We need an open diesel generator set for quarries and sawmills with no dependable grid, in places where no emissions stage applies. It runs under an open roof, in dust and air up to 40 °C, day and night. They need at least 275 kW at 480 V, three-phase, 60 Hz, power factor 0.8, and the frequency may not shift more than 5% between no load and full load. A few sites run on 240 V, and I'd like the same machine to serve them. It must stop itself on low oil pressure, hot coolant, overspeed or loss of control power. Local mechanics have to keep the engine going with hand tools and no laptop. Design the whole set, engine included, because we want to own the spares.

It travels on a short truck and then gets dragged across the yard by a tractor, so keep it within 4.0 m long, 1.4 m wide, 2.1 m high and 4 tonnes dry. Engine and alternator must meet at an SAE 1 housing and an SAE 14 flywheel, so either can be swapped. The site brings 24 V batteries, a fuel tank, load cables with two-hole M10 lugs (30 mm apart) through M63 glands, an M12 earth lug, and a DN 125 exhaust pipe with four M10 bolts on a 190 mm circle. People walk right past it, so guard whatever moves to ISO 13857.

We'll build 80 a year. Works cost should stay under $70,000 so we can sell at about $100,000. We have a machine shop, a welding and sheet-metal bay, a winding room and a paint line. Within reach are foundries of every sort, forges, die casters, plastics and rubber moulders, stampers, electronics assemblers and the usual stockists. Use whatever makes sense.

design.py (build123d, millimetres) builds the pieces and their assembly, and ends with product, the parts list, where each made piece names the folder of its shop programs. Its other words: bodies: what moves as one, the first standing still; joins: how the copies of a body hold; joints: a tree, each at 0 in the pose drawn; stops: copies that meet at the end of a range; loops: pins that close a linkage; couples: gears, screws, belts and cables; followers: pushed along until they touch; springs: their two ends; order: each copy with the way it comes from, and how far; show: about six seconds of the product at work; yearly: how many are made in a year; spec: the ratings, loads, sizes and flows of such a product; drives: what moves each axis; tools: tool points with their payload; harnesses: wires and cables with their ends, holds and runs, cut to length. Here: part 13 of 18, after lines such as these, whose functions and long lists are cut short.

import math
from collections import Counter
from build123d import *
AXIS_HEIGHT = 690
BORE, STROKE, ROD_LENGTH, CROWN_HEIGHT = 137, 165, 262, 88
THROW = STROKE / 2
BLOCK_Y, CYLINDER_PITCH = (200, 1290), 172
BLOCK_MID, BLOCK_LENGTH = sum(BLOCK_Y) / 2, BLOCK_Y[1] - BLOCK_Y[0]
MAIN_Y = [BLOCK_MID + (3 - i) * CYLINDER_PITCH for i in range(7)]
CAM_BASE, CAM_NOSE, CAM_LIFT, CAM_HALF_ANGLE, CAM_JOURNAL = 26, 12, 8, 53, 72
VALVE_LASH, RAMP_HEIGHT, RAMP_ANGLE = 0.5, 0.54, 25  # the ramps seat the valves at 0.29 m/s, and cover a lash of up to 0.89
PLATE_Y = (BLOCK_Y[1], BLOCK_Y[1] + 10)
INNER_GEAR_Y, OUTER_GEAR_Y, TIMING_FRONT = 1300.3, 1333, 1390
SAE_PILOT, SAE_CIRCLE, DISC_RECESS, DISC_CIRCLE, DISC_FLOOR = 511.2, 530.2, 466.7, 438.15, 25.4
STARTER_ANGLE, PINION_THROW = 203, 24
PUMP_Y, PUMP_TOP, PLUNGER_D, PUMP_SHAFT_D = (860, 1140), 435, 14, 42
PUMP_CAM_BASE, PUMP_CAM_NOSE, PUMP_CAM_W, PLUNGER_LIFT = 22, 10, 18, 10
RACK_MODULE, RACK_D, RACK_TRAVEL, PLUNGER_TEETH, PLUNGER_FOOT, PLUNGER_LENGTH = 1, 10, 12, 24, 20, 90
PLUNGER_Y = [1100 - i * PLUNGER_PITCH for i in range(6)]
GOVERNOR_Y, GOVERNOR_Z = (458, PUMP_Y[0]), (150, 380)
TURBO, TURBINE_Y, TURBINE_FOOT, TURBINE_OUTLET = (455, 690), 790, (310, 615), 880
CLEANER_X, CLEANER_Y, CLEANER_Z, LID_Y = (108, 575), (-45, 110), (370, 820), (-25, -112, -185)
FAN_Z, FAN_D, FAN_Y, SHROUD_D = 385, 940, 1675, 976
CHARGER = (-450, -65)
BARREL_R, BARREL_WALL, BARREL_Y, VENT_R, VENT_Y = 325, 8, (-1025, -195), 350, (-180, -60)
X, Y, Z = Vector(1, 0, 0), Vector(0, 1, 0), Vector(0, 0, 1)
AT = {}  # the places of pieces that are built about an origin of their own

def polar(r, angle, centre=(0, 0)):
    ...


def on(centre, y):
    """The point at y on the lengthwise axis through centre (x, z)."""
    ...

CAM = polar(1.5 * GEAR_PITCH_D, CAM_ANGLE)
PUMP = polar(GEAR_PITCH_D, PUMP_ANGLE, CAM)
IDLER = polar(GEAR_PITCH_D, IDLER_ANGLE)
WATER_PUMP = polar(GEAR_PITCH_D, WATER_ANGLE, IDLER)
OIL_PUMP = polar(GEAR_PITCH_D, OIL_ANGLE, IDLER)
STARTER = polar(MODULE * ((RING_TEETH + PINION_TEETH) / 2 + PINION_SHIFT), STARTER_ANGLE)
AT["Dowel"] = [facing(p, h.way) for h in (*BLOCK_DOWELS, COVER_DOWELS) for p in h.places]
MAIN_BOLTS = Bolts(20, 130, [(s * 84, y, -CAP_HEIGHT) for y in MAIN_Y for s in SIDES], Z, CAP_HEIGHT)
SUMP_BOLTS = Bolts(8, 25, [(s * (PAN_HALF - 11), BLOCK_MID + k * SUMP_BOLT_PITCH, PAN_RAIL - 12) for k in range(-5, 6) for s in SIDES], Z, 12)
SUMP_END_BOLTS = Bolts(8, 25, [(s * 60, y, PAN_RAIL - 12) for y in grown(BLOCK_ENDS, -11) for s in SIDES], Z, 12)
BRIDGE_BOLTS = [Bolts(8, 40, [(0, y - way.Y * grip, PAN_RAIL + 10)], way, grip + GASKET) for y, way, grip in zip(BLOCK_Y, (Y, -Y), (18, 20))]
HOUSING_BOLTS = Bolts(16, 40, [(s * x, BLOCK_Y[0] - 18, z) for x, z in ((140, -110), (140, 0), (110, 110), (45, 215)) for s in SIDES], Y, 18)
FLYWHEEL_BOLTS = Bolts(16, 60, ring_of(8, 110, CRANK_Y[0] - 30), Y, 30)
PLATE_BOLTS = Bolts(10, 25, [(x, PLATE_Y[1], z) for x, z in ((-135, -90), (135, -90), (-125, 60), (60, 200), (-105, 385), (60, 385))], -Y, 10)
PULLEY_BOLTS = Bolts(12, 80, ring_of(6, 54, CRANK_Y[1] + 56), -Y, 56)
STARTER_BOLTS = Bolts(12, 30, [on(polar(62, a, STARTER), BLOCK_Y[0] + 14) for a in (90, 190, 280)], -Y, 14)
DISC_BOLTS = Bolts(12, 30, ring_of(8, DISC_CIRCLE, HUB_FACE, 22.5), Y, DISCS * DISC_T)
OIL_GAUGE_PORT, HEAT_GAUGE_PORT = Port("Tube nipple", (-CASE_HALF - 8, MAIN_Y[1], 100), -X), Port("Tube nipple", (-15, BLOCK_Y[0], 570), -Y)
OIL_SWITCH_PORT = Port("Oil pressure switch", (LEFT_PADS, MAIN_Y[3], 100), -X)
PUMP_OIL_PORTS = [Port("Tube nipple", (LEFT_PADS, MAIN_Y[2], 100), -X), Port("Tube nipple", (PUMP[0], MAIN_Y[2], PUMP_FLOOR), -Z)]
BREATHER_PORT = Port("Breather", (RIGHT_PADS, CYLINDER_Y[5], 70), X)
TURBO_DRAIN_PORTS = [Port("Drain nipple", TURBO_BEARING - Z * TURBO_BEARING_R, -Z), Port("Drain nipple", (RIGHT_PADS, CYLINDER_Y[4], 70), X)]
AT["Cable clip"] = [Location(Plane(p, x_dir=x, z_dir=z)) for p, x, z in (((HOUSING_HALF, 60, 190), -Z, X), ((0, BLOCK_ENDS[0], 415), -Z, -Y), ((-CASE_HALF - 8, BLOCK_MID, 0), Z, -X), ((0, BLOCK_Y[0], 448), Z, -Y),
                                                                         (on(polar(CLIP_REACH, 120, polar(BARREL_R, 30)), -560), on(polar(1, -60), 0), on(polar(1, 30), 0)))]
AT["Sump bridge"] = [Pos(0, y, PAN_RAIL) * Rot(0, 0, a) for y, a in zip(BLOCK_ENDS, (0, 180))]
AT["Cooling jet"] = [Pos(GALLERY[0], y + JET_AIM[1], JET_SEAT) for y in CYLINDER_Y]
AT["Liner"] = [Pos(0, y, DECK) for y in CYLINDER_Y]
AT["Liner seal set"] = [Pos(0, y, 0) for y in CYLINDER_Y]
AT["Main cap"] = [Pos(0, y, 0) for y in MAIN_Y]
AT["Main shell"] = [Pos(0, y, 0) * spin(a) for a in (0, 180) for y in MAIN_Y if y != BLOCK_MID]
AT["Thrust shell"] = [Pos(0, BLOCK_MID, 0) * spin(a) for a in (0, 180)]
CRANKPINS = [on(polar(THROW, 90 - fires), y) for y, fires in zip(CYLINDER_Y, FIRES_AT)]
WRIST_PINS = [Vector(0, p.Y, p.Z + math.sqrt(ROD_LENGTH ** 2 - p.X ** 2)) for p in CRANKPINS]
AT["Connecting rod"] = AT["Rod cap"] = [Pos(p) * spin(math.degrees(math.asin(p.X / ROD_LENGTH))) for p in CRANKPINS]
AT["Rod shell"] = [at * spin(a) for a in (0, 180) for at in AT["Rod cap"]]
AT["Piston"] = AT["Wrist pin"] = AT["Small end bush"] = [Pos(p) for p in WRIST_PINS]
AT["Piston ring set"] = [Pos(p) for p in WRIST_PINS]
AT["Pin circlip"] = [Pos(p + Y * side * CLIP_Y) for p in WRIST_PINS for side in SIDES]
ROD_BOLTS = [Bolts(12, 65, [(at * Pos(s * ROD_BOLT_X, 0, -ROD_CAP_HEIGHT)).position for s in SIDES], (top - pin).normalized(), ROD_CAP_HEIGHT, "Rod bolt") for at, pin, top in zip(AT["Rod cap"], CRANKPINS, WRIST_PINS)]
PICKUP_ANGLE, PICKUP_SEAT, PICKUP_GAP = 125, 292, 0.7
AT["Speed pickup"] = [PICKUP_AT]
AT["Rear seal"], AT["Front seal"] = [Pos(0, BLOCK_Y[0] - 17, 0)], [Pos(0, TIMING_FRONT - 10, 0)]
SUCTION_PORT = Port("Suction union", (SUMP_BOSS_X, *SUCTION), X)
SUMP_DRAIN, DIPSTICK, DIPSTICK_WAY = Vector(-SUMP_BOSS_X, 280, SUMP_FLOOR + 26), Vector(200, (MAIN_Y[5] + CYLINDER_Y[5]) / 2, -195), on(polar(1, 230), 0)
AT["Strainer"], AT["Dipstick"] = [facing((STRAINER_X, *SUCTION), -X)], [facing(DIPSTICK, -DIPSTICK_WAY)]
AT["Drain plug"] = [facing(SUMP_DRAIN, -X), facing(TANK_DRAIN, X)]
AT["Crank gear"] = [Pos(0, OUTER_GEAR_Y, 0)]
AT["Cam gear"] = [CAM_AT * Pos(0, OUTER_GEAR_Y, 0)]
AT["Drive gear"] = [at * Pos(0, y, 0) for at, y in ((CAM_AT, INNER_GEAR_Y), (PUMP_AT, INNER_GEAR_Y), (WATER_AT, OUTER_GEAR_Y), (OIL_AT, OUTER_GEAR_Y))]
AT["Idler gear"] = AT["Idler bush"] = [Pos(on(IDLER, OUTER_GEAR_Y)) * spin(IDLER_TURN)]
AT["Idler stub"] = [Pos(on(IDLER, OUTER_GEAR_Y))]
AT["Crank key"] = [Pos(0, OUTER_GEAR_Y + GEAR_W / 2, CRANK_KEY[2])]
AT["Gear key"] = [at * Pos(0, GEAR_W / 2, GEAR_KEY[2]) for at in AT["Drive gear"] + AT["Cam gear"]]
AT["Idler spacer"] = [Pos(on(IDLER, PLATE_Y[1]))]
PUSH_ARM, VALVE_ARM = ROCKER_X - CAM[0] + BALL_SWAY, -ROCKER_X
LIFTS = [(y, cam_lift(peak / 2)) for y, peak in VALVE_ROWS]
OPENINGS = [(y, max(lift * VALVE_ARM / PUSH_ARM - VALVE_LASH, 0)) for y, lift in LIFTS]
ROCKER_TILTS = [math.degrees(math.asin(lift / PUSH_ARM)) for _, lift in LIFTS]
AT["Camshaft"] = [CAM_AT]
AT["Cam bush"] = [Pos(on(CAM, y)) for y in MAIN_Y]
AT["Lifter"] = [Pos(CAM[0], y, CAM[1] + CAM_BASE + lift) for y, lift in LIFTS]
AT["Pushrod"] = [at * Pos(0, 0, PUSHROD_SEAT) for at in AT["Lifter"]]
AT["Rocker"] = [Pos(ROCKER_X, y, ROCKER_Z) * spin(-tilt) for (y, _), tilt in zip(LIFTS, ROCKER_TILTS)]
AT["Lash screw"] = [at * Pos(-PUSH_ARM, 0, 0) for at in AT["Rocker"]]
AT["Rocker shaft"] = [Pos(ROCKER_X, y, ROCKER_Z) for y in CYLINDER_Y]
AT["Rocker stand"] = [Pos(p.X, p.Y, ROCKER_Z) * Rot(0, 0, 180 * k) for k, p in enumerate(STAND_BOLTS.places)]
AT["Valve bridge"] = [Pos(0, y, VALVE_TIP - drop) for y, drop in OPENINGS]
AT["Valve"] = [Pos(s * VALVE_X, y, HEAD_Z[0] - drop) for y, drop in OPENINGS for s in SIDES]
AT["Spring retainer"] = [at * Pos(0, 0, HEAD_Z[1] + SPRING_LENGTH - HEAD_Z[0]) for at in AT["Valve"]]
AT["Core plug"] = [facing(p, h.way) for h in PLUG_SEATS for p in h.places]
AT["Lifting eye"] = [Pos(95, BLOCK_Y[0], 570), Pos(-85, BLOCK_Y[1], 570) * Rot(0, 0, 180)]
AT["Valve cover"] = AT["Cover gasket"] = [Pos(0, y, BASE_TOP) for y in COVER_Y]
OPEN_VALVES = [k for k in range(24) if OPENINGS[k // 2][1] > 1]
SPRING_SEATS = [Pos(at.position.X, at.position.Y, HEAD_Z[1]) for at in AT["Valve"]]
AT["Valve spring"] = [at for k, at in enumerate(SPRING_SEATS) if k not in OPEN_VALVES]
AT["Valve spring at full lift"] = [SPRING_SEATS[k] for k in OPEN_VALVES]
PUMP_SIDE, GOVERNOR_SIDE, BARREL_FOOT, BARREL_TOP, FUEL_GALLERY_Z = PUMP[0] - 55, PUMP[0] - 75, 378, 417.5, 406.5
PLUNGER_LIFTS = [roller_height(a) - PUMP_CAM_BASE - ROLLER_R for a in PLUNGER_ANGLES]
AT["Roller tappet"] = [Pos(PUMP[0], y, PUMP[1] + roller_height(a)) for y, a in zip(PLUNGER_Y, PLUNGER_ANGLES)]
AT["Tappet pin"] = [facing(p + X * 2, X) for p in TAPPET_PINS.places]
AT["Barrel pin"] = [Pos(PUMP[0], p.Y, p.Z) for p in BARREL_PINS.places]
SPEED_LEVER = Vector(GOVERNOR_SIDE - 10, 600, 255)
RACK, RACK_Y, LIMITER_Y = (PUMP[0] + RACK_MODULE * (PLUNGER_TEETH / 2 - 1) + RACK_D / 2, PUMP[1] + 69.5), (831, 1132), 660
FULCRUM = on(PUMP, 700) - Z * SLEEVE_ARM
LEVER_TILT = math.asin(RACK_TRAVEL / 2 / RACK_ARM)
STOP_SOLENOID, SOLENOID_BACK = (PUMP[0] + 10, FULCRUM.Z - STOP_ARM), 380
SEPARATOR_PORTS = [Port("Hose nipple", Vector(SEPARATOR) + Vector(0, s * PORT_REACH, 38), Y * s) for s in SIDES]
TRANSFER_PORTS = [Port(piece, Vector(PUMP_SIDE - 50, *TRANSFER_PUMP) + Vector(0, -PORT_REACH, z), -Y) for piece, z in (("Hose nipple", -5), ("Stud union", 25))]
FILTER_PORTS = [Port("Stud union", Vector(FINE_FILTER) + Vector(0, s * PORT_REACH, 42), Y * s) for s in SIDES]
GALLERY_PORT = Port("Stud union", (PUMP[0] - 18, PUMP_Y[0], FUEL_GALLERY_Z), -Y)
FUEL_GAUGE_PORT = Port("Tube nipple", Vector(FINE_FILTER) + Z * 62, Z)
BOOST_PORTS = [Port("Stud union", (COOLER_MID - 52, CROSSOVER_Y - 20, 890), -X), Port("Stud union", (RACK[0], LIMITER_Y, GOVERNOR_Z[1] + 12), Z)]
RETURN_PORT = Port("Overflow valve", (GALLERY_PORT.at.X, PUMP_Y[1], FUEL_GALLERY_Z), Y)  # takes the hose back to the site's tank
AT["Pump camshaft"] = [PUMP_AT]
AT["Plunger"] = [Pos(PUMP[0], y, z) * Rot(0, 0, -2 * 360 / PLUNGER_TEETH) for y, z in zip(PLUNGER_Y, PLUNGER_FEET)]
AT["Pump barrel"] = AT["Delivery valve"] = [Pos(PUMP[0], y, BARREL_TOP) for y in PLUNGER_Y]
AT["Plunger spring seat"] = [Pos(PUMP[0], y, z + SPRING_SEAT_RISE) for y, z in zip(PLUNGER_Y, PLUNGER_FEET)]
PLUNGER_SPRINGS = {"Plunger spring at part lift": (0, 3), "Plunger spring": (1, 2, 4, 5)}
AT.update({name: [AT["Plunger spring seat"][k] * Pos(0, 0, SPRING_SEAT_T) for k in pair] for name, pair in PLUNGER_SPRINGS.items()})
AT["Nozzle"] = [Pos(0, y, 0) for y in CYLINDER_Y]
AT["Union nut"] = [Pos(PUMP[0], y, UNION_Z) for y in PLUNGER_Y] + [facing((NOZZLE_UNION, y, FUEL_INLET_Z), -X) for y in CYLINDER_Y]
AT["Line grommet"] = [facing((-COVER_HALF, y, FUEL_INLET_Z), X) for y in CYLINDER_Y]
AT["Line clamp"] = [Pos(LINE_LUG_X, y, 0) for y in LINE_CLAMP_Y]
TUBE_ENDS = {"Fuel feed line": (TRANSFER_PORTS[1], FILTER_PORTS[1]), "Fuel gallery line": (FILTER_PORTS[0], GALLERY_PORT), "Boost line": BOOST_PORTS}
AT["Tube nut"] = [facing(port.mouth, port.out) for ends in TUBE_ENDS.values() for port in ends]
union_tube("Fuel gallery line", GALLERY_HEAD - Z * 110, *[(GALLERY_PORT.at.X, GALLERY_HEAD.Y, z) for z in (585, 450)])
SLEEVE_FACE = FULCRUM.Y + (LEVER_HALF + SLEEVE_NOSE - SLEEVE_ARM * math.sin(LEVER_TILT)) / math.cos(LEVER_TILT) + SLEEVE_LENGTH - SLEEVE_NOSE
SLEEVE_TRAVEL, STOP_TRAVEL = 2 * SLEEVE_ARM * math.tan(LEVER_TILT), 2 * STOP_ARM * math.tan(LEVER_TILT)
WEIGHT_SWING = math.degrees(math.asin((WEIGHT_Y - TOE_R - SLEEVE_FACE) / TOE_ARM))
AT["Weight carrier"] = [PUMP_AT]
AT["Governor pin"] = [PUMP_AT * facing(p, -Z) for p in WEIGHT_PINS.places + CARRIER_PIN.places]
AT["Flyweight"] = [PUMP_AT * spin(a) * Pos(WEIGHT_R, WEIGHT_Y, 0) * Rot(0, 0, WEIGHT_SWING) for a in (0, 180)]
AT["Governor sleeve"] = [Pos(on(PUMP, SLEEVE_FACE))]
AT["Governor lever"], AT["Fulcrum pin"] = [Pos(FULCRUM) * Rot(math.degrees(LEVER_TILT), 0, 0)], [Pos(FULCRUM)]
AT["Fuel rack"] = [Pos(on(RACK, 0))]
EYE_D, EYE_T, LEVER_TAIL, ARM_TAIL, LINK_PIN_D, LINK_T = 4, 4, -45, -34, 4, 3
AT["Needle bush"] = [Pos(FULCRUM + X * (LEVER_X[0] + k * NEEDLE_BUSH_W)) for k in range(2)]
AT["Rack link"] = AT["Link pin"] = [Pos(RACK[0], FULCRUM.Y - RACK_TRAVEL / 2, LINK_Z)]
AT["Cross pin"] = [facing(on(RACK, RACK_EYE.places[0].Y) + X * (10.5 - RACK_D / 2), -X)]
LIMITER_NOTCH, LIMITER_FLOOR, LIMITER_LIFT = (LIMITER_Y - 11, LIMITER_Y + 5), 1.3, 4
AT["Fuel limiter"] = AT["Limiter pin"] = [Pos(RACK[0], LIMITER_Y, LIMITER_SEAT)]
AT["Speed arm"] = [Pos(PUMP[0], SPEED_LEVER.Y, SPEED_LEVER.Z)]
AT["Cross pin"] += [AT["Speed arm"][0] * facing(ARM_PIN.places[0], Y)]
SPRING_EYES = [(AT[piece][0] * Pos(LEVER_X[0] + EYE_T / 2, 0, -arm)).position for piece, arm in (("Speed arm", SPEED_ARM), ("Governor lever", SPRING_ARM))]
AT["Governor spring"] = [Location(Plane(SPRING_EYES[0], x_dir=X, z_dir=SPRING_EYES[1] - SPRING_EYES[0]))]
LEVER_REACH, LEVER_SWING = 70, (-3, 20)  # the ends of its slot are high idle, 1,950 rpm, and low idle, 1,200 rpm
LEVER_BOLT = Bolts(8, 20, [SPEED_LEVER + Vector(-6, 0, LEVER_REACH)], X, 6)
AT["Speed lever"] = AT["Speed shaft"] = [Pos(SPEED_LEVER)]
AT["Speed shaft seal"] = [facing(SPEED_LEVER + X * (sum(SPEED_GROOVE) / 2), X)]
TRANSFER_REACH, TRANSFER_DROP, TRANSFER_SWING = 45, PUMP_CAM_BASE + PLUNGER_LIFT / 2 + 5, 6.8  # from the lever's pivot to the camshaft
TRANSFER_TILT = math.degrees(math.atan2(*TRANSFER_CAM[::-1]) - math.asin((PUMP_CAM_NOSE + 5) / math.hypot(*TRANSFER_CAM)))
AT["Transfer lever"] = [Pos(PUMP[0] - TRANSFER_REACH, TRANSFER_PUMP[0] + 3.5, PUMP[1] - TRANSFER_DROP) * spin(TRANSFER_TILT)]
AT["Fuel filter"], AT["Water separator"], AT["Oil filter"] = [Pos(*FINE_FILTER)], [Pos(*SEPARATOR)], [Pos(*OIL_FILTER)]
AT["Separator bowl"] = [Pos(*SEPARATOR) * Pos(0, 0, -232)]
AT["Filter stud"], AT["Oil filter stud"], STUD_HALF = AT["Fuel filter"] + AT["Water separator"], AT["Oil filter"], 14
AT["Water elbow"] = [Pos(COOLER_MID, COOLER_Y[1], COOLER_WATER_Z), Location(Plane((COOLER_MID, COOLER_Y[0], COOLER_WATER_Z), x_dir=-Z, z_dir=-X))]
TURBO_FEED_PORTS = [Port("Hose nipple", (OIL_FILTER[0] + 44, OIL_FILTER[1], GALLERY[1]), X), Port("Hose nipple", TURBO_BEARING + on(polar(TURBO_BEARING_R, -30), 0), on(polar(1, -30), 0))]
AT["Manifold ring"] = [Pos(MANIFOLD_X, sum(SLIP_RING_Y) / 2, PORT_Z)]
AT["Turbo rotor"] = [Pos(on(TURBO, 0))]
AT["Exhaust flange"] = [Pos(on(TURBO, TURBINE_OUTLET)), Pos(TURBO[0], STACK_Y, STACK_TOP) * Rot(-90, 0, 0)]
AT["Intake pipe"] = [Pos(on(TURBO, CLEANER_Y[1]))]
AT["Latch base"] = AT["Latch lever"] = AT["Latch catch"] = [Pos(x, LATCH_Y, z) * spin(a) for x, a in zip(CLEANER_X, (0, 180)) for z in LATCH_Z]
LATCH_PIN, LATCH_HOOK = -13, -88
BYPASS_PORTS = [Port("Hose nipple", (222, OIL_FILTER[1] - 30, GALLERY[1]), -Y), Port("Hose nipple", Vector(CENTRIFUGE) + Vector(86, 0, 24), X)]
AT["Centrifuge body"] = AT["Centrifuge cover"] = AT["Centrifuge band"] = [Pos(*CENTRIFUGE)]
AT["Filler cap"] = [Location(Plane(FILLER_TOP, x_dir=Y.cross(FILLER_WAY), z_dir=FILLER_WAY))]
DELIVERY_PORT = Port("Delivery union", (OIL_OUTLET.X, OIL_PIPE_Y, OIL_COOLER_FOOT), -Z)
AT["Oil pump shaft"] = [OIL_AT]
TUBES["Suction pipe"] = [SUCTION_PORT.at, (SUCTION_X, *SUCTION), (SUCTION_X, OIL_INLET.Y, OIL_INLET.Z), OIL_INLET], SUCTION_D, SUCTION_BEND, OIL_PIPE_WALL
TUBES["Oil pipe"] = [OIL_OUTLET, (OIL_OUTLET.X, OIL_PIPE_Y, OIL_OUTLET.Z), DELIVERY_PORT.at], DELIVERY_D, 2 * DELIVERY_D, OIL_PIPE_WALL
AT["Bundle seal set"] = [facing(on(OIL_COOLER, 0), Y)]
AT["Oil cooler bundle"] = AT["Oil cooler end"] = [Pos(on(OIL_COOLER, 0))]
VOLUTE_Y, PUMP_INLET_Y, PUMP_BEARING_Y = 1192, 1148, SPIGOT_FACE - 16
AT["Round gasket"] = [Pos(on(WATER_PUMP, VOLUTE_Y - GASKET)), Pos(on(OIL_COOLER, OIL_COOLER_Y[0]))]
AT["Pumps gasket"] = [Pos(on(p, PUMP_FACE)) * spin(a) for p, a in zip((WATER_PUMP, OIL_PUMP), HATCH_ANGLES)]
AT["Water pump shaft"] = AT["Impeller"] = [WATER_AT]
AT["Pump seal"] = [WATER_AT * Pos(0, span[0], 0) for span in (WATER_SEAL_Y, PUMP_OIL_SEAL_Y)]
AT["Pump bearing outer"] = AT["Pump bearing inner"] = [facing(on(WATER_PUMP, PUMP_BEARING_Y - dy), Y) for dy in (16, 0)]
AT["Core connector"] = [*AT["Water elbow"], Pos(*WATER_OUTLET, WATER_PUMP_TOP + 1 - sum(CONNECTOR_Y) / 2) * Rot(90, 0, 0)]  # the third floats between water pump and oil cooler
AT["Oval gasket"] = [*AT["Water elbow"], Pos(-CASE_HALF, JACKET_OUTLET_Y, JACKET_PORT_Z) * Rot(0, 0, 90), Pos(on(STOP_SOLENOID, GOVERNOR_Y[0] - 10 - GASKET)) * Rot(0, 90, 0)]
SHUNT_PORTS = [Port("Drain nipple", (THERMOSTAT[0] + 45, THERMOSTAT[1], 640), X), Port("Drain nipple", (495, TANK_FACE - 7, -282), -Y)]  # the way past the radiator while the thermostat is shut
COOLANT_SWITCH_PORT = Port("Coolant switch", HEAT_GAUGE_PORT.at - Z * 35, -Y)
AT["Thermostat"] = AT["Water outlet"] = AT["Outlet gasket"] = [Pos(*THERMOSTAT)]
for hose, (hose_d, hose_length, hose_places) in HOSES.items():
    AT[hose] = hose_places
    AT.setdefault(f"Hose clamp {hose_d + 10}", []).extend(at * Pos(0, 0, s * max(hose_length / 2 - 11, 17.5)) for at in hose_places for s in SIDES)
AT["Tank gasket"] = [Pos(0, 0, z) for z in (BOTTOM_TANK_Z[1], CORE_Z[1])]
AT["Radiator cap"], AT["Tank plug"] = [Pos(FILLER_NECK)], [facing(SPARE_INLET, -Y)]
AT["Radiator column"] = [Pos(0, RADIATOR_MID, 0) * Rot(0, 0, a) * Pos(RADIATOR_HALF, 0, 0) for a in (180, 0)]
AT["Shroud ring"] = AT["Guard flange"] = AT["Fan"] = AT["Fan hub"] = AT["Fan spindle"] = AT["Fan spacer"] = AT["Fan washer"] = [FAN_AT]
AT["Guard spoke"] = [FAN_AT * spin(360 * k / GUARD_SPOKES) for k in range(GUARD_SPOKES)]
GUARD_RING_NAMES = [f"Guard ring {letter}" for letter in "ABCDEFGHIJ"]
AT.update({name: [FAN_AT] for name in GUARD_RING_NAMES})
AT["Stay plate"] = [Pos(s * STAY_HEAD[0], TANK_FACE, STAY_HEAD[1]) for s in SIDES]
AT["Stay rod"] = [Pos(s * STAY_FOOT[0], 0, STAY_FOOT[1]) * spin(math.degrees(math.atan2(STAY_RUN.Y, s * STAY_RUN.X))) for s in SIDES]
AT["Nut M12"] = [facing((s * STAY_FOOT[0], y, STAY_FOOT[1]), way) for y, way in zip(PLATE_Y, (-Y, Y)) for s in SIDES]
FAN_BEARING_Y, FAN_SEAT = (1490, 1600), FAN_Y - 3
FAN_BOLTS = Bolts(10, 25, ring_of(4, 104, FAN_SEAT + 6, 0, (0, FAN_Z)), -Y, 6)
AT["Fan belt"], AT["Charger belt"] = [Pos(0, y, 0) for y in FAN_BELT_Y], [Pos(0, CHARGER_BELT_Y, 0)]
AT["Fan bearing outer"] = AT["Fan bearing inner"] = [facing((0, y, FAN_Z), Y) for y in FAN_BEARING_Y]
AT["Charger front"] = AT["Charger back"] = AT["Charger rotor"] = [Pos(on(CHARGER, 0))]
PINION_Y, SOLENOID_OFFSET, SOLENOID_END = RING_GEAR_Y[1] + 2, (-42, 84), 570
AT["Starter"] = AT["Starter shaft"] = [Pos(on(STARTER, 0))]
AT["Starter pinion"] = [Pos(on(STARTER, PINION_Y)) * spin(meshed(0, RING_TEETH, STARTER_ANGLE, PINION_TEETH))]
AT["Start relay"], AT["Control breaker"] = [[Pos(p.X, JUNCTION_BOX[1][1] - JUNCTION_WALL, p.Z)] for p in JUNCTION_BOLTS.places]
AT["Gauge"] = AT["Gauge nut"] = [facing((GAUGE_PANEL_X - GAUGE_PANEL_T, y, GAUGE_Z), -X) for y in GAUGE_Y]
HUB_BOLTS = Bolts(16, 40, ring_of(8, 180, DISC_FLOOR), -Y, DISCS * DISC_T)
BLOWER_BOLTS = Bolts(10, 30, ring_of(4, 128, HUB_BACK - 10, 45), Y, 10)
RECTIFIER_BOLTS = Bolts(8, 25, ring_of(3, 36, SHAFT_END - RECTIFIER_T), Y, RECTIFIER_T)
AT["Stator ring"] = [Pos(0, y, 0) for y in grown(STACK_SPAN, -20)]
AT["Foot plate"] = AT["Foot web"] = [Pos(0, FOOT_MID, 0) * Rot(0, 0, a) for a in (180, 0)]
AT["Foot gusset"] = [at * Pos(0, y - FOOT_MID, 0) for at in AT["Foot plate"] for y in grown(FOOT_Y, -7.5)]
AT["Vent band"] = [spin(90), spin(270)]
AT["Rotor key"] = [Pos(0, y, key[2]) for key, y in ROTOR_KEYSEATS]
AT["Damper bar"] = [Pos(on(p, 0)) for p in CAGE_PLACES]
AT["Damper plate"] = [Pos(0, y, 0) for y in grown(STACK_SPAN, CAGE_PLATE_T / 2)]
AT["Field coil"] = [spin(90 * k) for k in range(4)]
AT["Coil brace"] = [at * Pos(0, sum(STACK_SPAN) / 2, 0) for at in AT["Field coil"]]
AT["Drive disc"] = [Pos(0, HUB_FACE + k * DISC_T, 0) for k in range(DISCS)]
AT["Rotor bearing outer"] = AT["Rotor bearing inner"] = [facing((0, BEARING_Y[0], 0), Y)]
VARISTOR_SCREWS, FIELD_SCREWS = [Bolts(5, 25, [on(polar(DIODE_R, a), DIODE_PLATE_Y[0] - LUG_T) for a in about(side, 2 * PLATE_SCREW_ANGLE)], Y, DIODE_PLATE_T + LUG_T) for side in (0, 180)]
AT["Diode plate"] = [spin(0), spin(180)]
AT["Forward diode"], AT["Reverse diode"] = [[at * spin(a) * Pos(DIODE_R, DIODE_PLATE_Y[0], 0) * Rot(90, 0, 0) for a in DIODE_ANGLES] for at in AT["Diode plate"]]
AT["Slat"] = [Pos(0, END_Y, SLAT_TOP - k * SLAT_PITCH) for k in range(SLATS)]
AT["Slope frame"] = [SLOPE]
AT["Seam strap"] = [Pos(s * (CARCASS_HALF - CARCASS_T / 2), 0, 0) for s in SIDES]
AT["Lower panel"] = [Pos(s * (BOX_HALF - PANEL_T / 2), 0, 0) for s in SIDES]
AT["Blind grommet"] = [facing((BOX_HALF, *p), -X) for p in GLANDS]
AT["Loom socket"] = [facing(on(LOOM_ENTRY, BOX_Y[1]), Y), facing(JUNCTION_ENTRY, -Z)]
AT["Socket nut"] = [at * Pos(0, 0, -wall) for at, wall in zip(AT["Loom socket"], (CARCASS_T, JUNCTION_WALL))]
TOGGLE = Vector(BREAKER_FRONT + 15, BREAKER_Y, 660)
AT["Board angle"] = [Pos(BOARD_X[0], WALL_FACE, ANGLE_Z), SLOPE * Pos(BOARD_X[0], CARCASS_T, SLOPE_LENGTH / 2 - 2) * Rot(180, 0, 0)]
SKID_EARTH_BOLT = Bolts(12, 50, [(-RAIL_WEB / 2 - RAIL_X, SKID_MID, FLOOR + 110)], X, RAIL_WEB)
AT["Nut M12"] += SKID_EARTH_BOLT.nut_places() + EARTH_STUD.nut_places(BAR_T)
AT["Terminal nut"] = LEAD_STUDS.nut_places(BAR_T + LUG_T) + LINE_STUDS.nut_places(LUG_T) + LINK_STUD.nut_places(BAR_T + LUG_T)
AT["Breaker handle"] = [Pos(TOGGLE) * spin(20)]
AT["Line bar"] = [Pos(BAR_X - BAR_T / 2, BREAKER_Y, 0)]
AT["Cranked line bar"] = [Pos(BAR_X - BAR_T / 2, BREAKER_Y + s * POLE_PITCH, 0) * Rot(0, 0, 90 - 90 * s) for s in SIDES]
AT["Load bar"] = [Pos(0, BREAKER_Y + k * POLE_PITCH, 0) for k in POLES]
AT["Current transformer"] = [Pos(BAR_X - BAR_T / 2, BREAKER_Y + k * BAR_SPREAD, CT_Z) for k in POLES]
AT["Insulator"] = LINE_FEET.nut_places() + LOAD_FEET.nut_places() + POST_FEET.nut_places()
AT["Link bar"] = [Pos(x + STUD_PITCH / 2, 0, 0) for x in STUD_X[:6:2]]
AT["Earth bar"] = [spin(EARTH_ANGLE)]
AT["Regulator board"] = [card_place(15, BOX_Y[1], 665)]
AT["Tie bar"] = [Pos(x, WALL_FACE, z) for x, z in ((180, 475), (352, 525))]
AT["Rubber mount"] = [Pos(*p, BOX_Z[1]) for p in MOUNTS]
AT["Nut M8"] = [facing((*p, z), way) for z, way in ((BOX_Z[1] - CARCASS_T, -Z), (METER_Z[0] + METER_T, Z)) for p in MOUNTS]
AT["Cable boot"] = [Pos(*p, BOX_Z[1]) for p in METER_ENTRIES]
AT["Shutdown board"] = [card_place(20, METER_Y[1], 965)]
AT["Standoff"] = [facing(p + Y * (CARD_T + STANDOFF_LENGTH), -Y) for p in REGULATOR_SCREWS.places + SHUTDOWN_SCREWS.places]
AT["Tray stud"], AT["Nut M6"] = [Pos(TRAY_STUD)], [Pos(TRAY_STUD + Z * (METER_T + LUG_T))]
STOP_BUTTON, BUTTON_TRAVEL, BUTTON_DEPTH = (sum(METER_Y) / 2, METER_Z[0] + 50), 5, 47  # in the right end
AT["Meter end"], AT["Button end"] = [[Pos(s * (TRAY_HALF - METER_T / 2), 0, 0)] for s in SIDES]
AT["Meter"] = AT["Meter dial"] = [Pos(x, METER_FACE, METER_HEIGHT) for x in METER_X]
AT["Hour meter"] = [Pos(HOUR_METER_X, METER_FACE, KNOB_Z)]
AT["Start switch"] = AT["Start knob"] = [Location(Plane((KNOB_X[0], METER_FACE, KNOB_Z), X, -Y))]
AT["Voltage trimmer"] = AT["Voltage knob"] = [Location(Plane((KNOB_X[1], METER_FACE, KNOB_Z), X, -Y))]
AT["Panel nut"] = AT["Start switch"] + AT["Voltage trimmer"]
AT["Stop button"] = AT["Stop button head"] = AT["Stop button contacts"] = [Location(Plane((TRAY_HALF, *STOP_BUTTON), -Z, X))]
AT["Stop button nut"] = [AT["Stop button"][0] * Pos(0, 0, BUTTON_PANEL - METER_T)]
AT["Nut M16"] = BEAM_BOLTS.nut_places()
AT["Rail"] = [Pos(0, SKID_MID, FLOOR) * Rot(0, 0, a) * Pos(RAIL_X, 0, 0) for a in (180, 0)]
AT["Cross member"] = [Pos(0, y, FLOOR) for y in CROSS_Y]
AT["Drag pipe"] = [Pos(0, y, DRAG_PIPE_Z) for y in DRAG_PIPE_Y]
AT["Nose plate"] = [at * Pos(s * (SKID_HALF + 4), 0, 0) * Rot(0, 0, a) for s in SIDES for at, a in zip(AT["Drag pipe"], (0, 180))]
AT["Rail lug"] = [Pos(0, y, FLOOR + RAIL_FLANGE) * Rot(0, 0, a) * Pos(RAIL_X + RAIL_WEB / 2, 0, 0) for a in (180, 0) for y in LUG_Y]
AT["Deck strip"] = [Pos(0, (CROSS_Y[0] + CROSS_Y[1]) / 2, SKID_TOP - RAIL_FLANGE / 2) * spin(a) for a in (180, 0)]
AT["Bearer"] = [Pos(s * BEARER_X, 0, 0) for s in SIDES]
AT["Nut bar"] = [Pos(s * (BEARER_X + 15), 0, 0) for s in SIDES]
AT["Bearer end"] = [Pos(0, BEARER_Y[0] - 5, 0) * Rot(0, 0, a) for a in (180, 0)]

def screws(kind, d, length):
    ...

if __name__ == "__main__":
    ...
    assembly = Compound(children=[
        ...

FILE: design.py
        *screws("Bolt", 16, 110),  # Bolt M16x110
        *screws("Bolt", 20, 55),  # Bolt M20x55
        *screws("Bolt", 20, 130),  # Bolt M20x130
        *screws("Bolt", 20, 210),  # Bolt M20x210
        *screws("Cap screw", 4, 8),  # Cap screw M4x8
        *screws("Cap screw", 5, 110),  # Cap screw M5x110
        *screws("Cap screw", 8, 25),  # Cap screw M8x25
        *screws("Panel screw", 6.3, 13),  # Panel screw 6.3x13
        *screws("Rod bolt", 12, 65),  # Rod bolt M12x65
        *screws("Washer bolt", 8, 25),  # Washer bolt M8x25
        *screws("Washer bolt", 10, 30),  # Washer bolt M10x30
        *screws("Washer bolt", 10, 45),  # Washer bolt M10x45
    ])


# ======================================================================== Product

YELLOW, BLACK, RUST = "#e5a918 paint", "#2b2b2e paint", "#5a4238 paint"
MILD, SHEET, C45, ALLOY, CASE_STEEL = "mild steel S235", "steel DC01", "steel C45", "alloy steel 42CrMo4", "case-hardening steel 16MnCr5"
IRON, DUCTILE, CAST_ALU = "cast iron", "ductile iron", "aluminium A356"
LAMINATION, WINDING, COPPER = "electrical steel M400-50A", "copper winding", "copper ETP"
JOINTING, FIBRE = "aramid paper", "#b8963a plastic"
GLASS_POLYESTER, GLASS_EPOXY = ("GPO-3 laminate", "#9c2f24 plastic"), ("G10 laminate", "#8fa56b plastic")
SHUTOFF = "fuel shutoff solenoid 24 V 1 A with push rod, energised to run, return spring 100 N"
LIFT_PUMP = "lever-driven fuel transfer pump 200 L/h with return spring and hand primer"
BOOST_CAPSULE = "pull-type diaphragm capsule with return spring and stem seal, 0.3 bar, stroke 4, M14 x 1.5"
TURBOCHARGER = "turbocharger 0.5 kg/s, pressure ratio 2.6"
STARTER_MOTOR = "starter motor 24 V 7.5 kW with solenoid and 13-tooth pinion"
CHARGING_ALTERNATOR = "charging alternator 24 V 45 A with pulley"
GEAR_PUMP = "gear oil pump 160 L/min with relief valve 4 bar and cutting-ring unions"
SPINNER = "bypass oil centrifuge 8 L/min"
LATCH = "weld-on toggle latch 110 x 30, 1000 N"
ENCLOSURE = "die-cast junction box 140 x 140 x 60, IP65"
MOULDED_BREAKER = "generator breaker with toggle and escutcheon, moulded case, 3 poles, 690 V 630 A 50 kA"
PANEL_METER = "moving-iron panel meter 96 x 96"
START_SWITCH = "selector switch 22 mm, off-run-start, 24 V 10 A"
TRIMMER = "potentiometer 22 mm, 1 kOhm 2 W"
EMERGENCY_STOP = "emergency stop button 22 mm, 40 mm head, twist release, 1 NC"


def made(folder, material, finish, **more):
    return {"folder": folder, "material": material, "finish": finish, **more}


def bought(name, grams, material=None, finish=None, **more):
    return {key: value for key, value in {"bought": name, "grams": grams, "material": material, "finish": finish, **more}.items() if value}


def every(*pieces):
    return [f"{piece}-{k + 1}" for piece in pieces for k in range(len(AT.get(piece, [0])))]


def some(piece, *numbers):
    return [f"{piece}-{n}" for n in numbers]


def world(*point):
    return [round(v, 3) for v in Vector(*point) + Z * AXIS_HEIGHT]


VALVE_SPRING = bought("compression spring 32 x 4 wire, 6 active coils, free length 76", 70, "spring steel", "blackened steel")
PLUNGER_SPRING = bought("compression spring 25 x 3 wire, 5 active coils, ground ends, free length 47", 27, "spring steel", "blackened steel")
FUEL_LINES = [f"Fuel line {n}-1" for n in ("one", "two", "three", "four", "five", "six")]
SIX, TWELVE = range(1, 7), range(1, 13)
BRIDGE_OF = {n: (n + 1) // 2 for n in range(1, 25)}

# ---- What moves
BODIES = {
    "frame": [],
    "crank": every("Crankshaft", "Crank key", "Crank gear", "Flywheel", "Ring gear", "Damper", "Crank pulley", "Drive disc", "Drive hub", "Rotor fan", "Rotor shaft", "Rotor key", "Rotor core", "Damper bar", "Damper plate", "Field coil",
                   "Coil brace", "Rotor bearing inner", "Exciter armature", "Exciter winding", "Rectifier hub", "Diode plate", "Forward diode", "Reverse diode", "Varistor")
    + [n for j in (FLYWHEEL_BOLTS, PULLEY_BOLTS, DISC_BOLTS, HUB_BOLTS, BLOWER_BOLTS, RECTIFIER_BOLTS, VARISTOR_SCREWS, FIELD_SCREWS) for n in j.names],
    "camshaft": every("Camshaft", "Cam gear") + ["Drive gear-1", "Gear key-1", "Gear key-5"],
    "injection pump": every("Pump camshaft", "Weight carrier", "Governor pin") + ["Drive gear-2", "Gear key-2"],
    **{piece.lower(): every(piece) for piece in ("Stop rod", "Governor sleeve", "Rack link", "Limiter pin", "Transfer lever")},
    "governor lever": every("Governor lever", "Link pin", "Needle bush"),
    "fuel rack": ["Fuel rack-1", "Cross pin-1"],
    **{f"flyweight {n}": some("Flyweight", n) for n in (1, 2)},
    "idler": every("Idler gear", "Idler bush"),
    "water pump": every("Water pump shaft", "Impeller", "Pump bearing inner") + ["Drive gear-3", "Gear key-3"],
    "oil pump": ["Oil pump shaft-1", "Drive gear-4", "Gear key-4"],
    "fan": every("Fan hub", "Fan", "Fan bearing outer") + FAN_BOLTS.names,
    "charger": every("Charger rotor"),
    "turbocharger": every("Turbo rotor"),
    "starter": every("Starter shaft"),
    "pinion": every("Starter pinion"),
    "speed lever": every("Speed lever", "Speed shaft", "Speed shaft seal", "Speed arm") + ["Cross pin-2"],
    "breaker handle": every("Breaker handle"),
    "start knob": every("Start knob"),
    "voltage knob": every("Voltage knob"),
    "stop button": every("Stop button head"),
    "cleaner lid": every("Cleaner lid", "Latch catch"),
    **{f"latch {n}": some("Latch lever", n) for n in SIX},
    **{f"rod {n}": [f"Connecting rod-{n}", f"Rod cap-{n}", f"Small end bush-{n}", *some("Rod shell", n, n + 6), *ROD_BOLTS[n - 1].names] for n in SIX},
    **{f"piston {n}": [f"Piston-{n}", f"Wrist pin-{n}", *some("Pin circlip", 2 * n - 1, 2 * n), f"Piston ring set-{n}"] for n in SIX},
    **{f"tappet {k + 1}": [f"Roller tappet-{k + 1}", f"Plunger spring seat-{k + 1}", f"{piece}-{n}"] for piece, places in PLUNGER_SPRINGS.items() for n, k in enumerate(places, 1)},
    **{f"plunger {n}": some("Plunger", n) for n in SIX},
    **{f"lifter {n}": [f"Lifter-{n}", f"Pushrod-{n}"] for n in TWELVE},
    **{f"rocker {n}": [f"Rocker-{n}", f"Lash screw-{n}"] for n in TWELVE},
    **{f"bridge {n}": some("Valve bridge", n) for n in TWELVE},
    **{f"valve {n}": [f"Valve-{n}", f"Spring retainer-{n}"] for n in BRIDGE_OF},
}


def joint(name, kind, at, axis=-Y, carrier="frame", **more):
    return {"name": name, "type": kind, "on": carrier, "moves": name, "at": world(at), "axis": list(axis), **more}


def travel(low, high, now):
    return [round(low - now, 2), round(high - now, 2)]


VALVE_LIFT, ROCKER_SWING = CAM_LIFT * VALVE_ARM / PUSH_ARM - VALVE_LASH, math.degrees(math.asin(CAM_LIFT / PUSH_ARM))
LATCHES_OPEN = {f"latch {n}": 70 for n in SIX}
PLUNGER_TURN = 360 / (math.pi * RACK_MODULE * PLUNGER_TEETH)  # degrees a millimetre of rack
FULL_FUEL = 2 * math.degrees(LEVER_TILT)
JOINTS = [
    joint("crank", "hinge", (0, 0, 0)),

    *[joint(name, "hinge", on(centre, y)) for name, centre, y in (("camshaft", CAM, BLOCK_MID), ("injection pump", PUMP, PUMP_Y[1]), ("idler", IDLER, OUTER_GEAR_Y), ("water pump", WATER_PUMP, PUMP_BEARING_Y),
                                                                  ("oil pump", OIL_PUMP, PLATE_Y[0]), ("fan", (0, FAN_Z), FAN_BEARING_Y[0]), ("charger", CHARGER, TIMING_FRONT), ("starter", STARTER, BLOCK_Y[0]))],
    joint("pinion", "slide", on(STARTER, PINION_Y), carrier="starter", range=[0, PINION_THROW]),
    joint("turbocharger", "hinge", on(TURBO, TURBINE_Y), holds_by="load"),
    *[joint(f"rod {n}", "hinge", CRANKPINS[n - 1], carrier="crank") for n in SIX],
    *[joint(f"piston {n}", "slide", p, Z, range=travel(ROD_LENGTH - THROW, ROD_LENGTH + THROW, p.Z)) for n, p in zip(SIX, WRIST_PINS)],
    *[joint(f"tappet {n}", "slide", at.position, Z, range=travel(0, PLUNGER_LIFT, lift)) for n, at, lift in zip(SIX, AT["Roller tappet"], PLUNGER_LIFTS)],
    *[joint(f"plunger {n}", "turn-slide", at.position, Z, range={"slide": travel(0, PLUNGER_LIFT, lift), "turn": [0, RACK_TRAVEL * PLUNGER_TURN]}) for n, at, lift in zip(SIX, AT["Plunger"], PLUNGER_LIFTS)],
    joint("transfer lever", "hinge", AT["Transfer lever"][0].position, range=travel(-TRANSFER_SWING, TRANSFER_SWING, TRANSFER_TILT)),
    joint("limiter pin", "slide", AT["Limiter pin"][0].position, Z, range=[0, LIMITER_LIFT], holds_by="load"),
    joint("stop rod", "slide", on(STOP_SOLENOID, GOVERNOR_Y[0]), range=[0, STOP_TRAVEL]),
    joint("governor lever", "hinge", FULCRUM, -X, range=[0, FULL_FUEL], after={"stop rod": STOP_TRAVEL, "limiter pin": LIMITER_LIFT}, holds_by="load"),  # it floats between spring and flyweights
    joint("rack link", "hinge", AT["Rack link"][0].position + X * LINK_T / 2, X, "governor lever"),
    joint("fuel rack", "slide", on(RACK, PUMP_Y[0]), Y, range=[0, RACK_TRAVEL]),
    joint("governor sleeve", "slide", on(PUMP, SLEEVE_FACE), Y, "injection pump", range=[0, SLEEVE_TRAVEL + 0.3]),
    *[joint(f"flyweight {n}", "hinge", at.position, -Plane(at).z_dir, "injection pump", range=[0, 2 * WEIGHT_SWING + 1.5]) for n, at in enumerate(AT["Flyweight"], 1)],
    *[joint(f"lifter {n}", "slide", AT["Lifter"][n - 1].position, Z, range=travel(0, CAM_LIFT, LIFTS[n - 1][1])) for n in TWELVE],
    *[joint(f"rocker {n}", "hinge", AT["Rocker"][n - 1].position, Y, range=travel(0, ROCKER_SWING, ROCKER_TILTS[n - 1])) for n in TWELVE],
    *[joint(f"bridge {n}", "slide", AT["Valve bridge"][n - 1].position, -Z, range=travel(0, VALVE_LIFT, OPENINGS[n - 1][1])) for n in TWELVE],
    *[joint(f"valve {n}", "slide", AT["Valve"][n - 1].position, -Z, range=travel(0, VALVE_LIFT, OPENINGS[k - 1][1])) for n, k in BRIDGE_OF.items()],
    joint("speed lever", "hinge", SPEED_LEVER, X, range=list(LEVER_SWING), holds_by=[LEVER_BOLT.names[0], "Speed lever-1"]),
    joint("breaker handle", "hinge", TOGGLE, Y, range=[0, 40], holds_by=["Breaker-1", "Breaker handle-1"]),
    joint("start knob", "hinge", AT["Start knob"][0].position, Y, range=[0, 90], holds_by=["Start switch-1", "Start knob-1"]),
    joint("voltage knob", "hinge", AT["Voltage knob"][0].position, Y, range=[-135, 135], holds_by=["Voltage trimmer-1", "Voltage knob-1"]),
    joint("stop button", "slide", AT["Stop button"][0].position, -X, range=[0, BUTTON_TRAVEL], holds_by=["Stop button-1", "Stop button head-1"]),
    *[joint(f"latch {n}", "hinge", (at * Pos(LATCH_PIN, 0, 0)).position, -Z if n < 4 else Z, range=[0, 70], holds_by=[f"Latch base-{n}", f"Latch lever-{n}"]) for n, at in zip(SIX, AT["Latch lever"])],
    joint("cleaner lid", "slide", (sum(CLEANER_X) / 2, LID_Y[0], sum(CLEANER_Z) / 2), range=[0, 150], after=LATCHES_OPEN, comes_out=True),
]
COUPLES = [
    {"follows": "camshaft", "drive": "crank", "ratio": -0.5, "between": ["Cam gear-1", "Crank gear-1"]},
    {"follows": "injection pump", "drive": "camshaft", "ratio": -1, "between": ["Drive gear-2", "Drive gear-1"]},
    {"follows": "idler", "drive": "crank", "ratio": -1, "between": ["Idler gear-1", "Crank gear-1"]},
    {"follows": "water pump", "drive": "idler", "ratio": -1, "between": ["Drive gear-3", "Idler gear-1"]},
    {"follows": "oil pump", "drive": "idler", "ratio": -1, "between": ["Drive gear-4", "Idler gear-1"]},
    *[{"follows": f"plunger {n}.turn", "drive": "fuel rack", "ratio": PLUNGER_TURN, "between": [f"Plunger-{n}", "Fuel rack-1"]} for n in SIX],
    {"follows": "fan", "drive": "crank", "between": ["Fan hub-1", "Crank pulley-1"], "belt": "Fan belt-1"},
    {"follows": "charger", "drive": "crank", "between": ["Charger rotor-1", "Crank pulley-1"], "belt": "Charger belt-1"},
]
FOLLOWERS = [
    *[{"joint": f"tappet {n}", "between": [f"Roller tappet-{n}", "Pump camshaft-1"], "toward": -1} for n in SIX],
    *[{"joint": f"plunger {n}.slide", "between": [f"Plunger-{n}", f"Roller tappet-{n}"], "toward": -1} for n in SIX],
    {"joint": "transfer lever", "between": ["Transfer lever-1", "Pump camshaft-1"], "toward": 1},
    {"joint": "governor sleeve", "between": ["Governor sleeve-1", "Governor lever-1"], "pushed": True},
    *[{"joint": f"flyweight {n}", "between": [f"Flyweight-{n}", "Governor sleeve-1"], "pushed": True} for n in (1, 2)],
    *[{"joint": f"lifter {n}", "between": [f"Lifter-{n}", "Camshaft-1"], "toward": -1} for n in TWELVE],
    *[{"joint": f"rocker {n}", "between": [f"Lash screw-{n}", f"Pushrod-{n}"], "toward": -1} for n in TWELVE],
    *[{"joint": f"bridge {n}", "between": [f"Valve bridge-{n}", f"Rocker-{n}"], "toward": -1} for n in TWELVE],
    *[{"joint": f"valve {n}", "between": [f"Valve-{n}", f"Valve bridge-{k}"], "toward": -1} for n, k in BRIDGE_OF.items()],
]
SPRING_OF = dict(zip([k for k in range(24) if k not in OPEN_VALVES] + OPEN_VALVES, every("Valve spring", "Valve spring at full lift")))
SPRINGS = [{"copy": name, "from": ["frame", world(SPRING_SEATS[k].position)], "to": [f"valve {k + 1}", world(AT["Spring retainer"][k].position)]} for k, name in SPRING_OF.items()]
SPRINGS += [{"copy": f"{piece}-{n + 1}", "from": ["frame", world(PUMP[0], PLUNGER_Y[k], BARREL_FOOT)], "to": [f"tappet {k + 1}", world(AT[piece][n].position)]} for piece, pair in PLUNGER_SPRINGS.items() for n, k in enumerate(pair)]
SPRINGS += [{"copy": "Governor spring-1", "from": ["speed lever", world(SPRING_EYES[0])], "to": ["governor lever", world(SPRING_EYES[1])]}]


# ---- What holds together
def joins(kind, copies, others):
    """Joins each copy to the other at its place in the list; a shorter list is shared out evenly."""
    return [[copy, others[k * len(others) // len(copies)], kind] for k, copy in enumerate(copies)]


def pairs(kind, *named):
    return [j for a, b in named for j in joins(kind, every(a), every(b))]


HOSE_ENDS = {"Coolant hose-1": ("Water outlet-1", "Top pipe-1"), "Coolant hose-2": ("Top pipe-1", "Top tank-1"), "Coolant hose-3": ("Water pump cover-1", "Bottom pipe-1"), "Coolant hose-4": ("Bottom pipe-1", "Bottom tank-1"),
             "Riser hose-1": ("Water riser-1", "Water elbow-2"), "Return hose-1": ("Water elbow-1", "Thermostat housing-1"), "Charge hose-1": ("Aftercooler lid-1", "Crossover pipe-1"),
             "Charge hose-2": ("Crossover pipe-1", "Compressor housing-1"), "Intake hose-1": ("Intake pipe-1", "Compressor housing-1")}
HOSE_CLAMPS = every("Hose clamp 70", "Hose clamp 60", "Hose clamp 100", "Hose clamp 140")
JOINS = [
    # arc welds; the fan guard and the latches are resistance welded
    *joins("weld", every("Cross member", "Drag pipe") * 2, every("Rail")),
    *pairs("weld", ("Rail lug", "Rail"), ("Deck strip", "Rail"), ("Bearer", "Deck strip"), ("Nut bar", "Bearer"), ("Bearer end", "Bearer")),
    *joins("weld", every("Nose plate"), every("Drag pipe") * 2),
    *joins("weld", every("Left front bearer", "Right front bearer"), every("Rail")),
    *joins("weld", every("Bearer") * 2, some("Cross member", 1, 2)),
    *pairs("weld", ("Barrel flange", "Barrel"), ("Barrel end ring", "Barrel"), ("Stator ring", "Barrel"), ("Foot gusset", "Barrel"), ("Foot gusset", "Foot plate"), ("Foot web", "Foot plate")),
    *pairs("weld", ("Box floor", "Box back"), ("Box roof", "Box back"), ("Louvre frame", "Box floor"), ("Slope frame", "Louvre frame"), ("Slope frame", "Box roof"), ("Seam strap", "Box back"), ("Seam strap", "Louvre frame"),
           ("Breaker strap", "Box back"), ("Breaker strap", "Slope frame"), ("Slat", "Louvre frame"), ("Tie bar", "Box back"),
           ("Meter end", "Meter tray"), ("Button end", "Meter tray"), ("Tie rod", "Meter end"), ("Tie rod", "Button end")),
    *joins("weld", every("Board angle"), every("Box back", "Slope frame")),
    *joins("press", every("Standoff"), every("Box back", "Meter tray")), *pairs("press", ("Tray stud", "Meter tray")),
    *pairs("weld", ("Cleaner back", "Cleaner shell"), ("Intake pipe", "Cleaner back"), ("Cleaner shelf", "Cleaner shell"), ("Exhaust flange", "Exhaust elbow"), ("Latch base", "Cleaner shell"), ("Latch catch", "Cleaner lid")),
    *pairs("weld", ("Centrifuge arm", "Centrifuge plate"), ("Centrifuge seat", "Centrifuge arm"), ("Centrifuge drain", "Centrifuge arm"), ("Riser flange", "Water riser"), ("Stay plate", "Stay rod"), ("Speed lever", "Speed shaft")),
    *pairs("weld", ("Shroud ring", "Shroud"), ("Guard spoke", "Guard flange"), ("Belt guard hood", "Belt guard screen"), ("Belt guard floor", "Belt guard screen"), ("Belt guard floor", "Belt guard hood")),
    *joins("weld", every(*GUARD_RING_NAMES) * 4, every("Guard spoke")[::4]),
    *pairs("press", ("Cam bush", "Block"), ("Small end bush", "Connecting rod"), ("Idler bush", "Idler gear"), ("Ring gear", "Flywheel"), ("Crank gear", "Crankshaft"), ("Cam gear", "Camshaft"), ("Impeller", "Water pump shaft"),
           ("Rear seal", "Flywheel housing"), ("Front seal", "Timing cover"), ("Pump seal", "Water pump housing"), ("Pump bearing outer", "Water pump housing"), ("Pump bearing inner", "Water pump shaft"),
           ("Fan bearing outer", "Fan hub"), ("Filler cap", "Oil filler"),
           ("Tappet pin", "Pump housing"), ("Barrel pin", "Pump housing"),
           ("Stator ring", "Stator core"), ("Rotor core", "Rotor shaft"), ("Drive hub", "Rotor shaft"), ("Exciter armature", "Rotor shaft"), ("Rotor bearing inner", "Rotor shaft"),
           ("Thermostat", "Thermostat housing"), ("Bridge dowel", "Cylinder head"), ("Seat insert set", "Cylinder head"), ("Ferrule set", "Spacer plate"), ("Air element", "Cleaner shell"), ("Rotor bearing outer", "End bracket")),
    *joins("press", every("Drive gear"), every("Camshaft", "Pump camshaft", "Water pump shaft", "Oil pump shaft")),
    *joins("press", every("Dowel"), ["Block-1", "Block-1", "Timing plate-1"]), *joins("press", some("Cross pin", 1, 2, 2), every("Fuel rack", "Speed arm", "Speed shaft")),
    *pairs("press", ("Governor pin", "Weight carrier"), ("Fulcrum pin", "Governor housing"), ("Link pin", "Governor lever"), ("Needle bush", "Governor lever"), ("Dipstick", "Sump"), ("Core plug", "Cylinder head")),
    ["Governor pin-3", "Pump camshaft-1", "press"], *joins("press", every("Core connector") * 2, every("Water elbow", "Water pump housing", "Aftercooler core", "Aftercooler core", "Oil cooler housing")),
    # the damper winding is brazed by torch before the poles are wound
    *joins("solder", every("Damper bar") * 2, every("Damper plate")),
    # the stator is pressed in, then stitch-welded at both ends against a short circuit's torque
    *pairs("weld", ("Stator ring", "Stator core")),
    *pairs("glue", ("Oil filler", "Block"), ("Centrifuge drain", "Block"), ("Sump bridge", "Block")),
    # the windings are held by their slots and poles, and by impregnating varnish
    *pairs("glue", ("Stator winding", "Stator core"), ("Damper bar", "Rotor core"), ("Field coil", "Rotor core"), ("Coil brace", "Field coil"), ("Exciter field winding", "Exciter field core"), ("Exciter winding", "Exciter armature")),
    *pairs("snap", ("Meter", "Meter tray"), ("Hour meter", "Meter tray")),
    *joins("clamp", every("Current transformer"), ["Cranked line bar-1", "Line bar-1", "Cranked line bar-2"]),
    *joins("crimp", every("Tube nut"), every(*TUBE_ENDS)),
    *pairs("crimp", ("Suction union", "Suction pipe"), ("Oil pump", "Suction pipe"), ("Oil pump", "Oil pipe"), ("Delivery union", "Oil pipe")),  # cutting rings
    # hoses are pushed tight onto their spigots, then clipped
    *[[hose, spigot, "press"] for hose, spigots in HOSE_ENDS.items() for spigot in spigots],
    *joins("clamp", HOSE_CLAMPS, list(HOSE_ENDS)),
]


# ---- Order of assembly
def put(what, way, far, **more):
    """One step: a piece (all its copies), a copy, a group, or a list of copies."""
    copies = what if isinstance(what, list) else [what] if what[0] == "@" or what.rpartition("-")[2].isdigit() else every(what)
    return {"put": copies, "from": list(way), "travel": far, **more}


def led(what, *moves):
    return {"put": put(what, Z, 0)["put"], "path": [list(m) for m in moves]}


def fasten(*joints):
    steps = []
    for j in joints:
        for way in dict.fromkeys(tuple(w) for w in j.ways):
            steps.append(put([n for n, w in zip(j.names, j.ways) if tuple(w) == way], -Vector(way), j.length + 2))
    return steps


def one_by_one(*joints, far=0):
    """Bolts that each come their own way."""
    return [put(name, -way, far or j.length + 2) for j in joints for name, way in zip(j.names, j.ways)]


def through_windows(joint):
    """Bolts of the coupling go in through the nearest window of the adaptor and past the rim of the fan."""
    steps = []
    for name, p in zip(joint.names, joint.places):
        angle = math.degrees(math.atan2(p.Z, p.X))
        points = [p, on((p.X, p.Z), -54), on(polar(SAE_CIRCLE / 2, angle), -54), on(polar(SAE_CIRCLE / 2, angle), -125), on(polar(VENT_R + 15, 60 * round(angle / 60)), -125)]
        steps.append(led(name, *[b - a for a, b in zip(points, points[1:]) if (b - a).length > 1]))
    return steps


def nipples(*ports):
    return [put(port.name, port.out, 25) for port in ports]


def pushed(copies, move):
    return {copy: list(move) for copy in copies}


def group(name, first, *steps):
    return {"group": name, "steps": [{"put": put(first, Z, 0)["put"]}, *steps]}


def wound(piece):
    return {"put": every(piece), "in_place": "wound"}


def hose_on(name, way):
    """A hose with its two clamps is pushed on."""
    k = list(HOSE_ENDS).index(name)
    axis = Plane(AT[name.rpartition("-")[0]][int(name[-1]) - 1]).z_dir
    return [group(name.lower(), name, put(HOSE_CLAMPS[2 * k], -axis, 25), put(HOSE_CLAMPS[2 * k + 1], axis, 25)), put("@" + name.lower(), way, 35)]


def piston_steps(n):
    down = -ROD_BOLTS[n - 1].ways[0]
    return [group(f"piston {n}", f"Connecting rod-{n}", put(f"Small end bush-{n}", Y, 50), put(f"Rod shell-{n}", down, 55), put(f"Piston-{n}", Z, 100), put(f"Wrist pin-{n}", Y, 130),
                  put(f"Pin circlip-{2 * n - 1}", -Y, 20), put(f"Pin circlip-{2 * n}", Y, 20), put(f"Piston ring set-{n}", Z, 60)),
            put(f"@piston {n}", -Z, 600)]


def rod_cap_steps(n):
    """The cap is offered up with its bolts in it, and they draw it home."""
    down = -ROD_BOLTS[n - 1].ways[0]
    return [group(f"rod cap {n}", f"Rod cap-{n}", put(f"Rod shell-{n + 6}", -down, 55), *fasten(ROD_BOLTS[n - 1])), led(f"@rod cap {n}", down * 48, -Z * 200)]


def keyed_gear(gear, key):
    return [put(f"Gear key-{key}", Plane(AT["Gear key"][key - 1]).z_dir, 10), put(gear, Y, 70)]


def outward(angle):
    return on(polar(1, angle), 0)


SHELLS = [[f"Main shell-{n + first}" for n in (1, 2, 3)] + [f"Thrust shell-{k}"] + [f"Main shell-{n + first}" for n in (4, 5, 6)] for k, first in ((1, 0), (2, 6))]
SKID_STEPS = [
    {"put": ["Rail-1"]}, put("Cross member", X, 120), put("Rail-2", X, 120), put("Drag pipe-1", -Y, 80), put("Drag pipe-2", Y, 80),
    put(every("Nose plate")[:2], -X, 20), put(every("Nose plate")[2:], X, 20), put(every("Rail lug")[:4], -X, 110), put(every("Rail lug")[4:], X, 110),
    put("Deck strip", Z, 30), put("Bearer", Z, 30), put("Nut bar", Y, 520), put("Bearer end", Z, 150), put(every("Left front bearer", "Right front bearer"), Z, 30),
    *fasten(SKID_EARTH_BOLT), put("Nut M12-5", X, 130),
]

SHORT_BLOCK_STEPS = [
    *[put(f"Cam bush-{n}", Y, PLATE_Y[1] + 20 - MAIN_Y[n - 1]) for n in range(7, 0, -1)], put("Camshaft", Y, 1100),
    *[s for n in SIX for s in (group(f"liner {n}", f"Liner-{n}", put(f"Liner seal set-{n}", -Z, 90)), put(f"@liner {n}", Z, 280))],
    *[s for n in SIX for s in piston_steps(n)], led("Cooling jet", -Z * 60, Y * 5, -Z * 260),
    put(SHELLS[0], -Z, 230), put("Crankshaft", -Z, 300, aside=pushed([c for n in (2, 3, 4, 5) for c in BODIES[f"piston {n}"] + [f"Connecting rod-{n}", f"Small end bush-{n}", f"Rod shell-{n}"]], Z * 25)),
    *[s for n in range(1, 8) for s in (group(f"main cap {n}", f"Main cap-{n}", put(SHELLS[1][n - 1], Z, 80)), put(f"@main cap {n}", -Z, 160))], *fasten(MAIN_BOLTS),
    *[s for n in SIX for s in rod_cap_steps(n)],
    put("Lifter", Z, 200), put("Sump bridge", -Z, 30), put(some("Dowel", 1, 2), -Y, 20), put(some("Dowel", 3, 4), Y, 20),
    put("Sump gasket", -Z, 30), group("sump", "Sump", led("Strainer", -X * 20, Z * 300), *nipples(SUCTION_PORT)), put("@sump", -Z, 60), *[put(SUMP_BOLTS.names[side::2], -Z, 27) for side in (0, 1)], *fasten(SUMP_END_BOLTS),
    put("Drain plug-1", -X, 20), put("Dipstick", -DIPSTICK_WAY, 255),
    put("Rear gasket", -Y, 80),
    group("flywheel housing", "Flywheel housing", put("Rear seal", Y, 30)), put("@flywheel housing", -Y, 80), *fasten(HOUSING_BOLTS, BRIDGE_BOLTS[0]),
    group("flywheel", "Flywheel", put("Ring gear", Y, 60)), put("@flywheel", -Y, 150), *fasten(FLYWHEEL_BOLTS), put("Speed pickup", outward(PICKUP_ANGLE), 45),
    put(every("Starter", "Starter shaft", "Starter pinion"), Y, 125), *fasten(STARTER_BOLTS),
]
GEAR_TRAIN_STEPS = [
    put("Front gasket", Y, 130), put("Timing plate", Y, 130), *fasten(PLATE_BOLTS), put(some("Dowel", 5, 6), Y, 25),
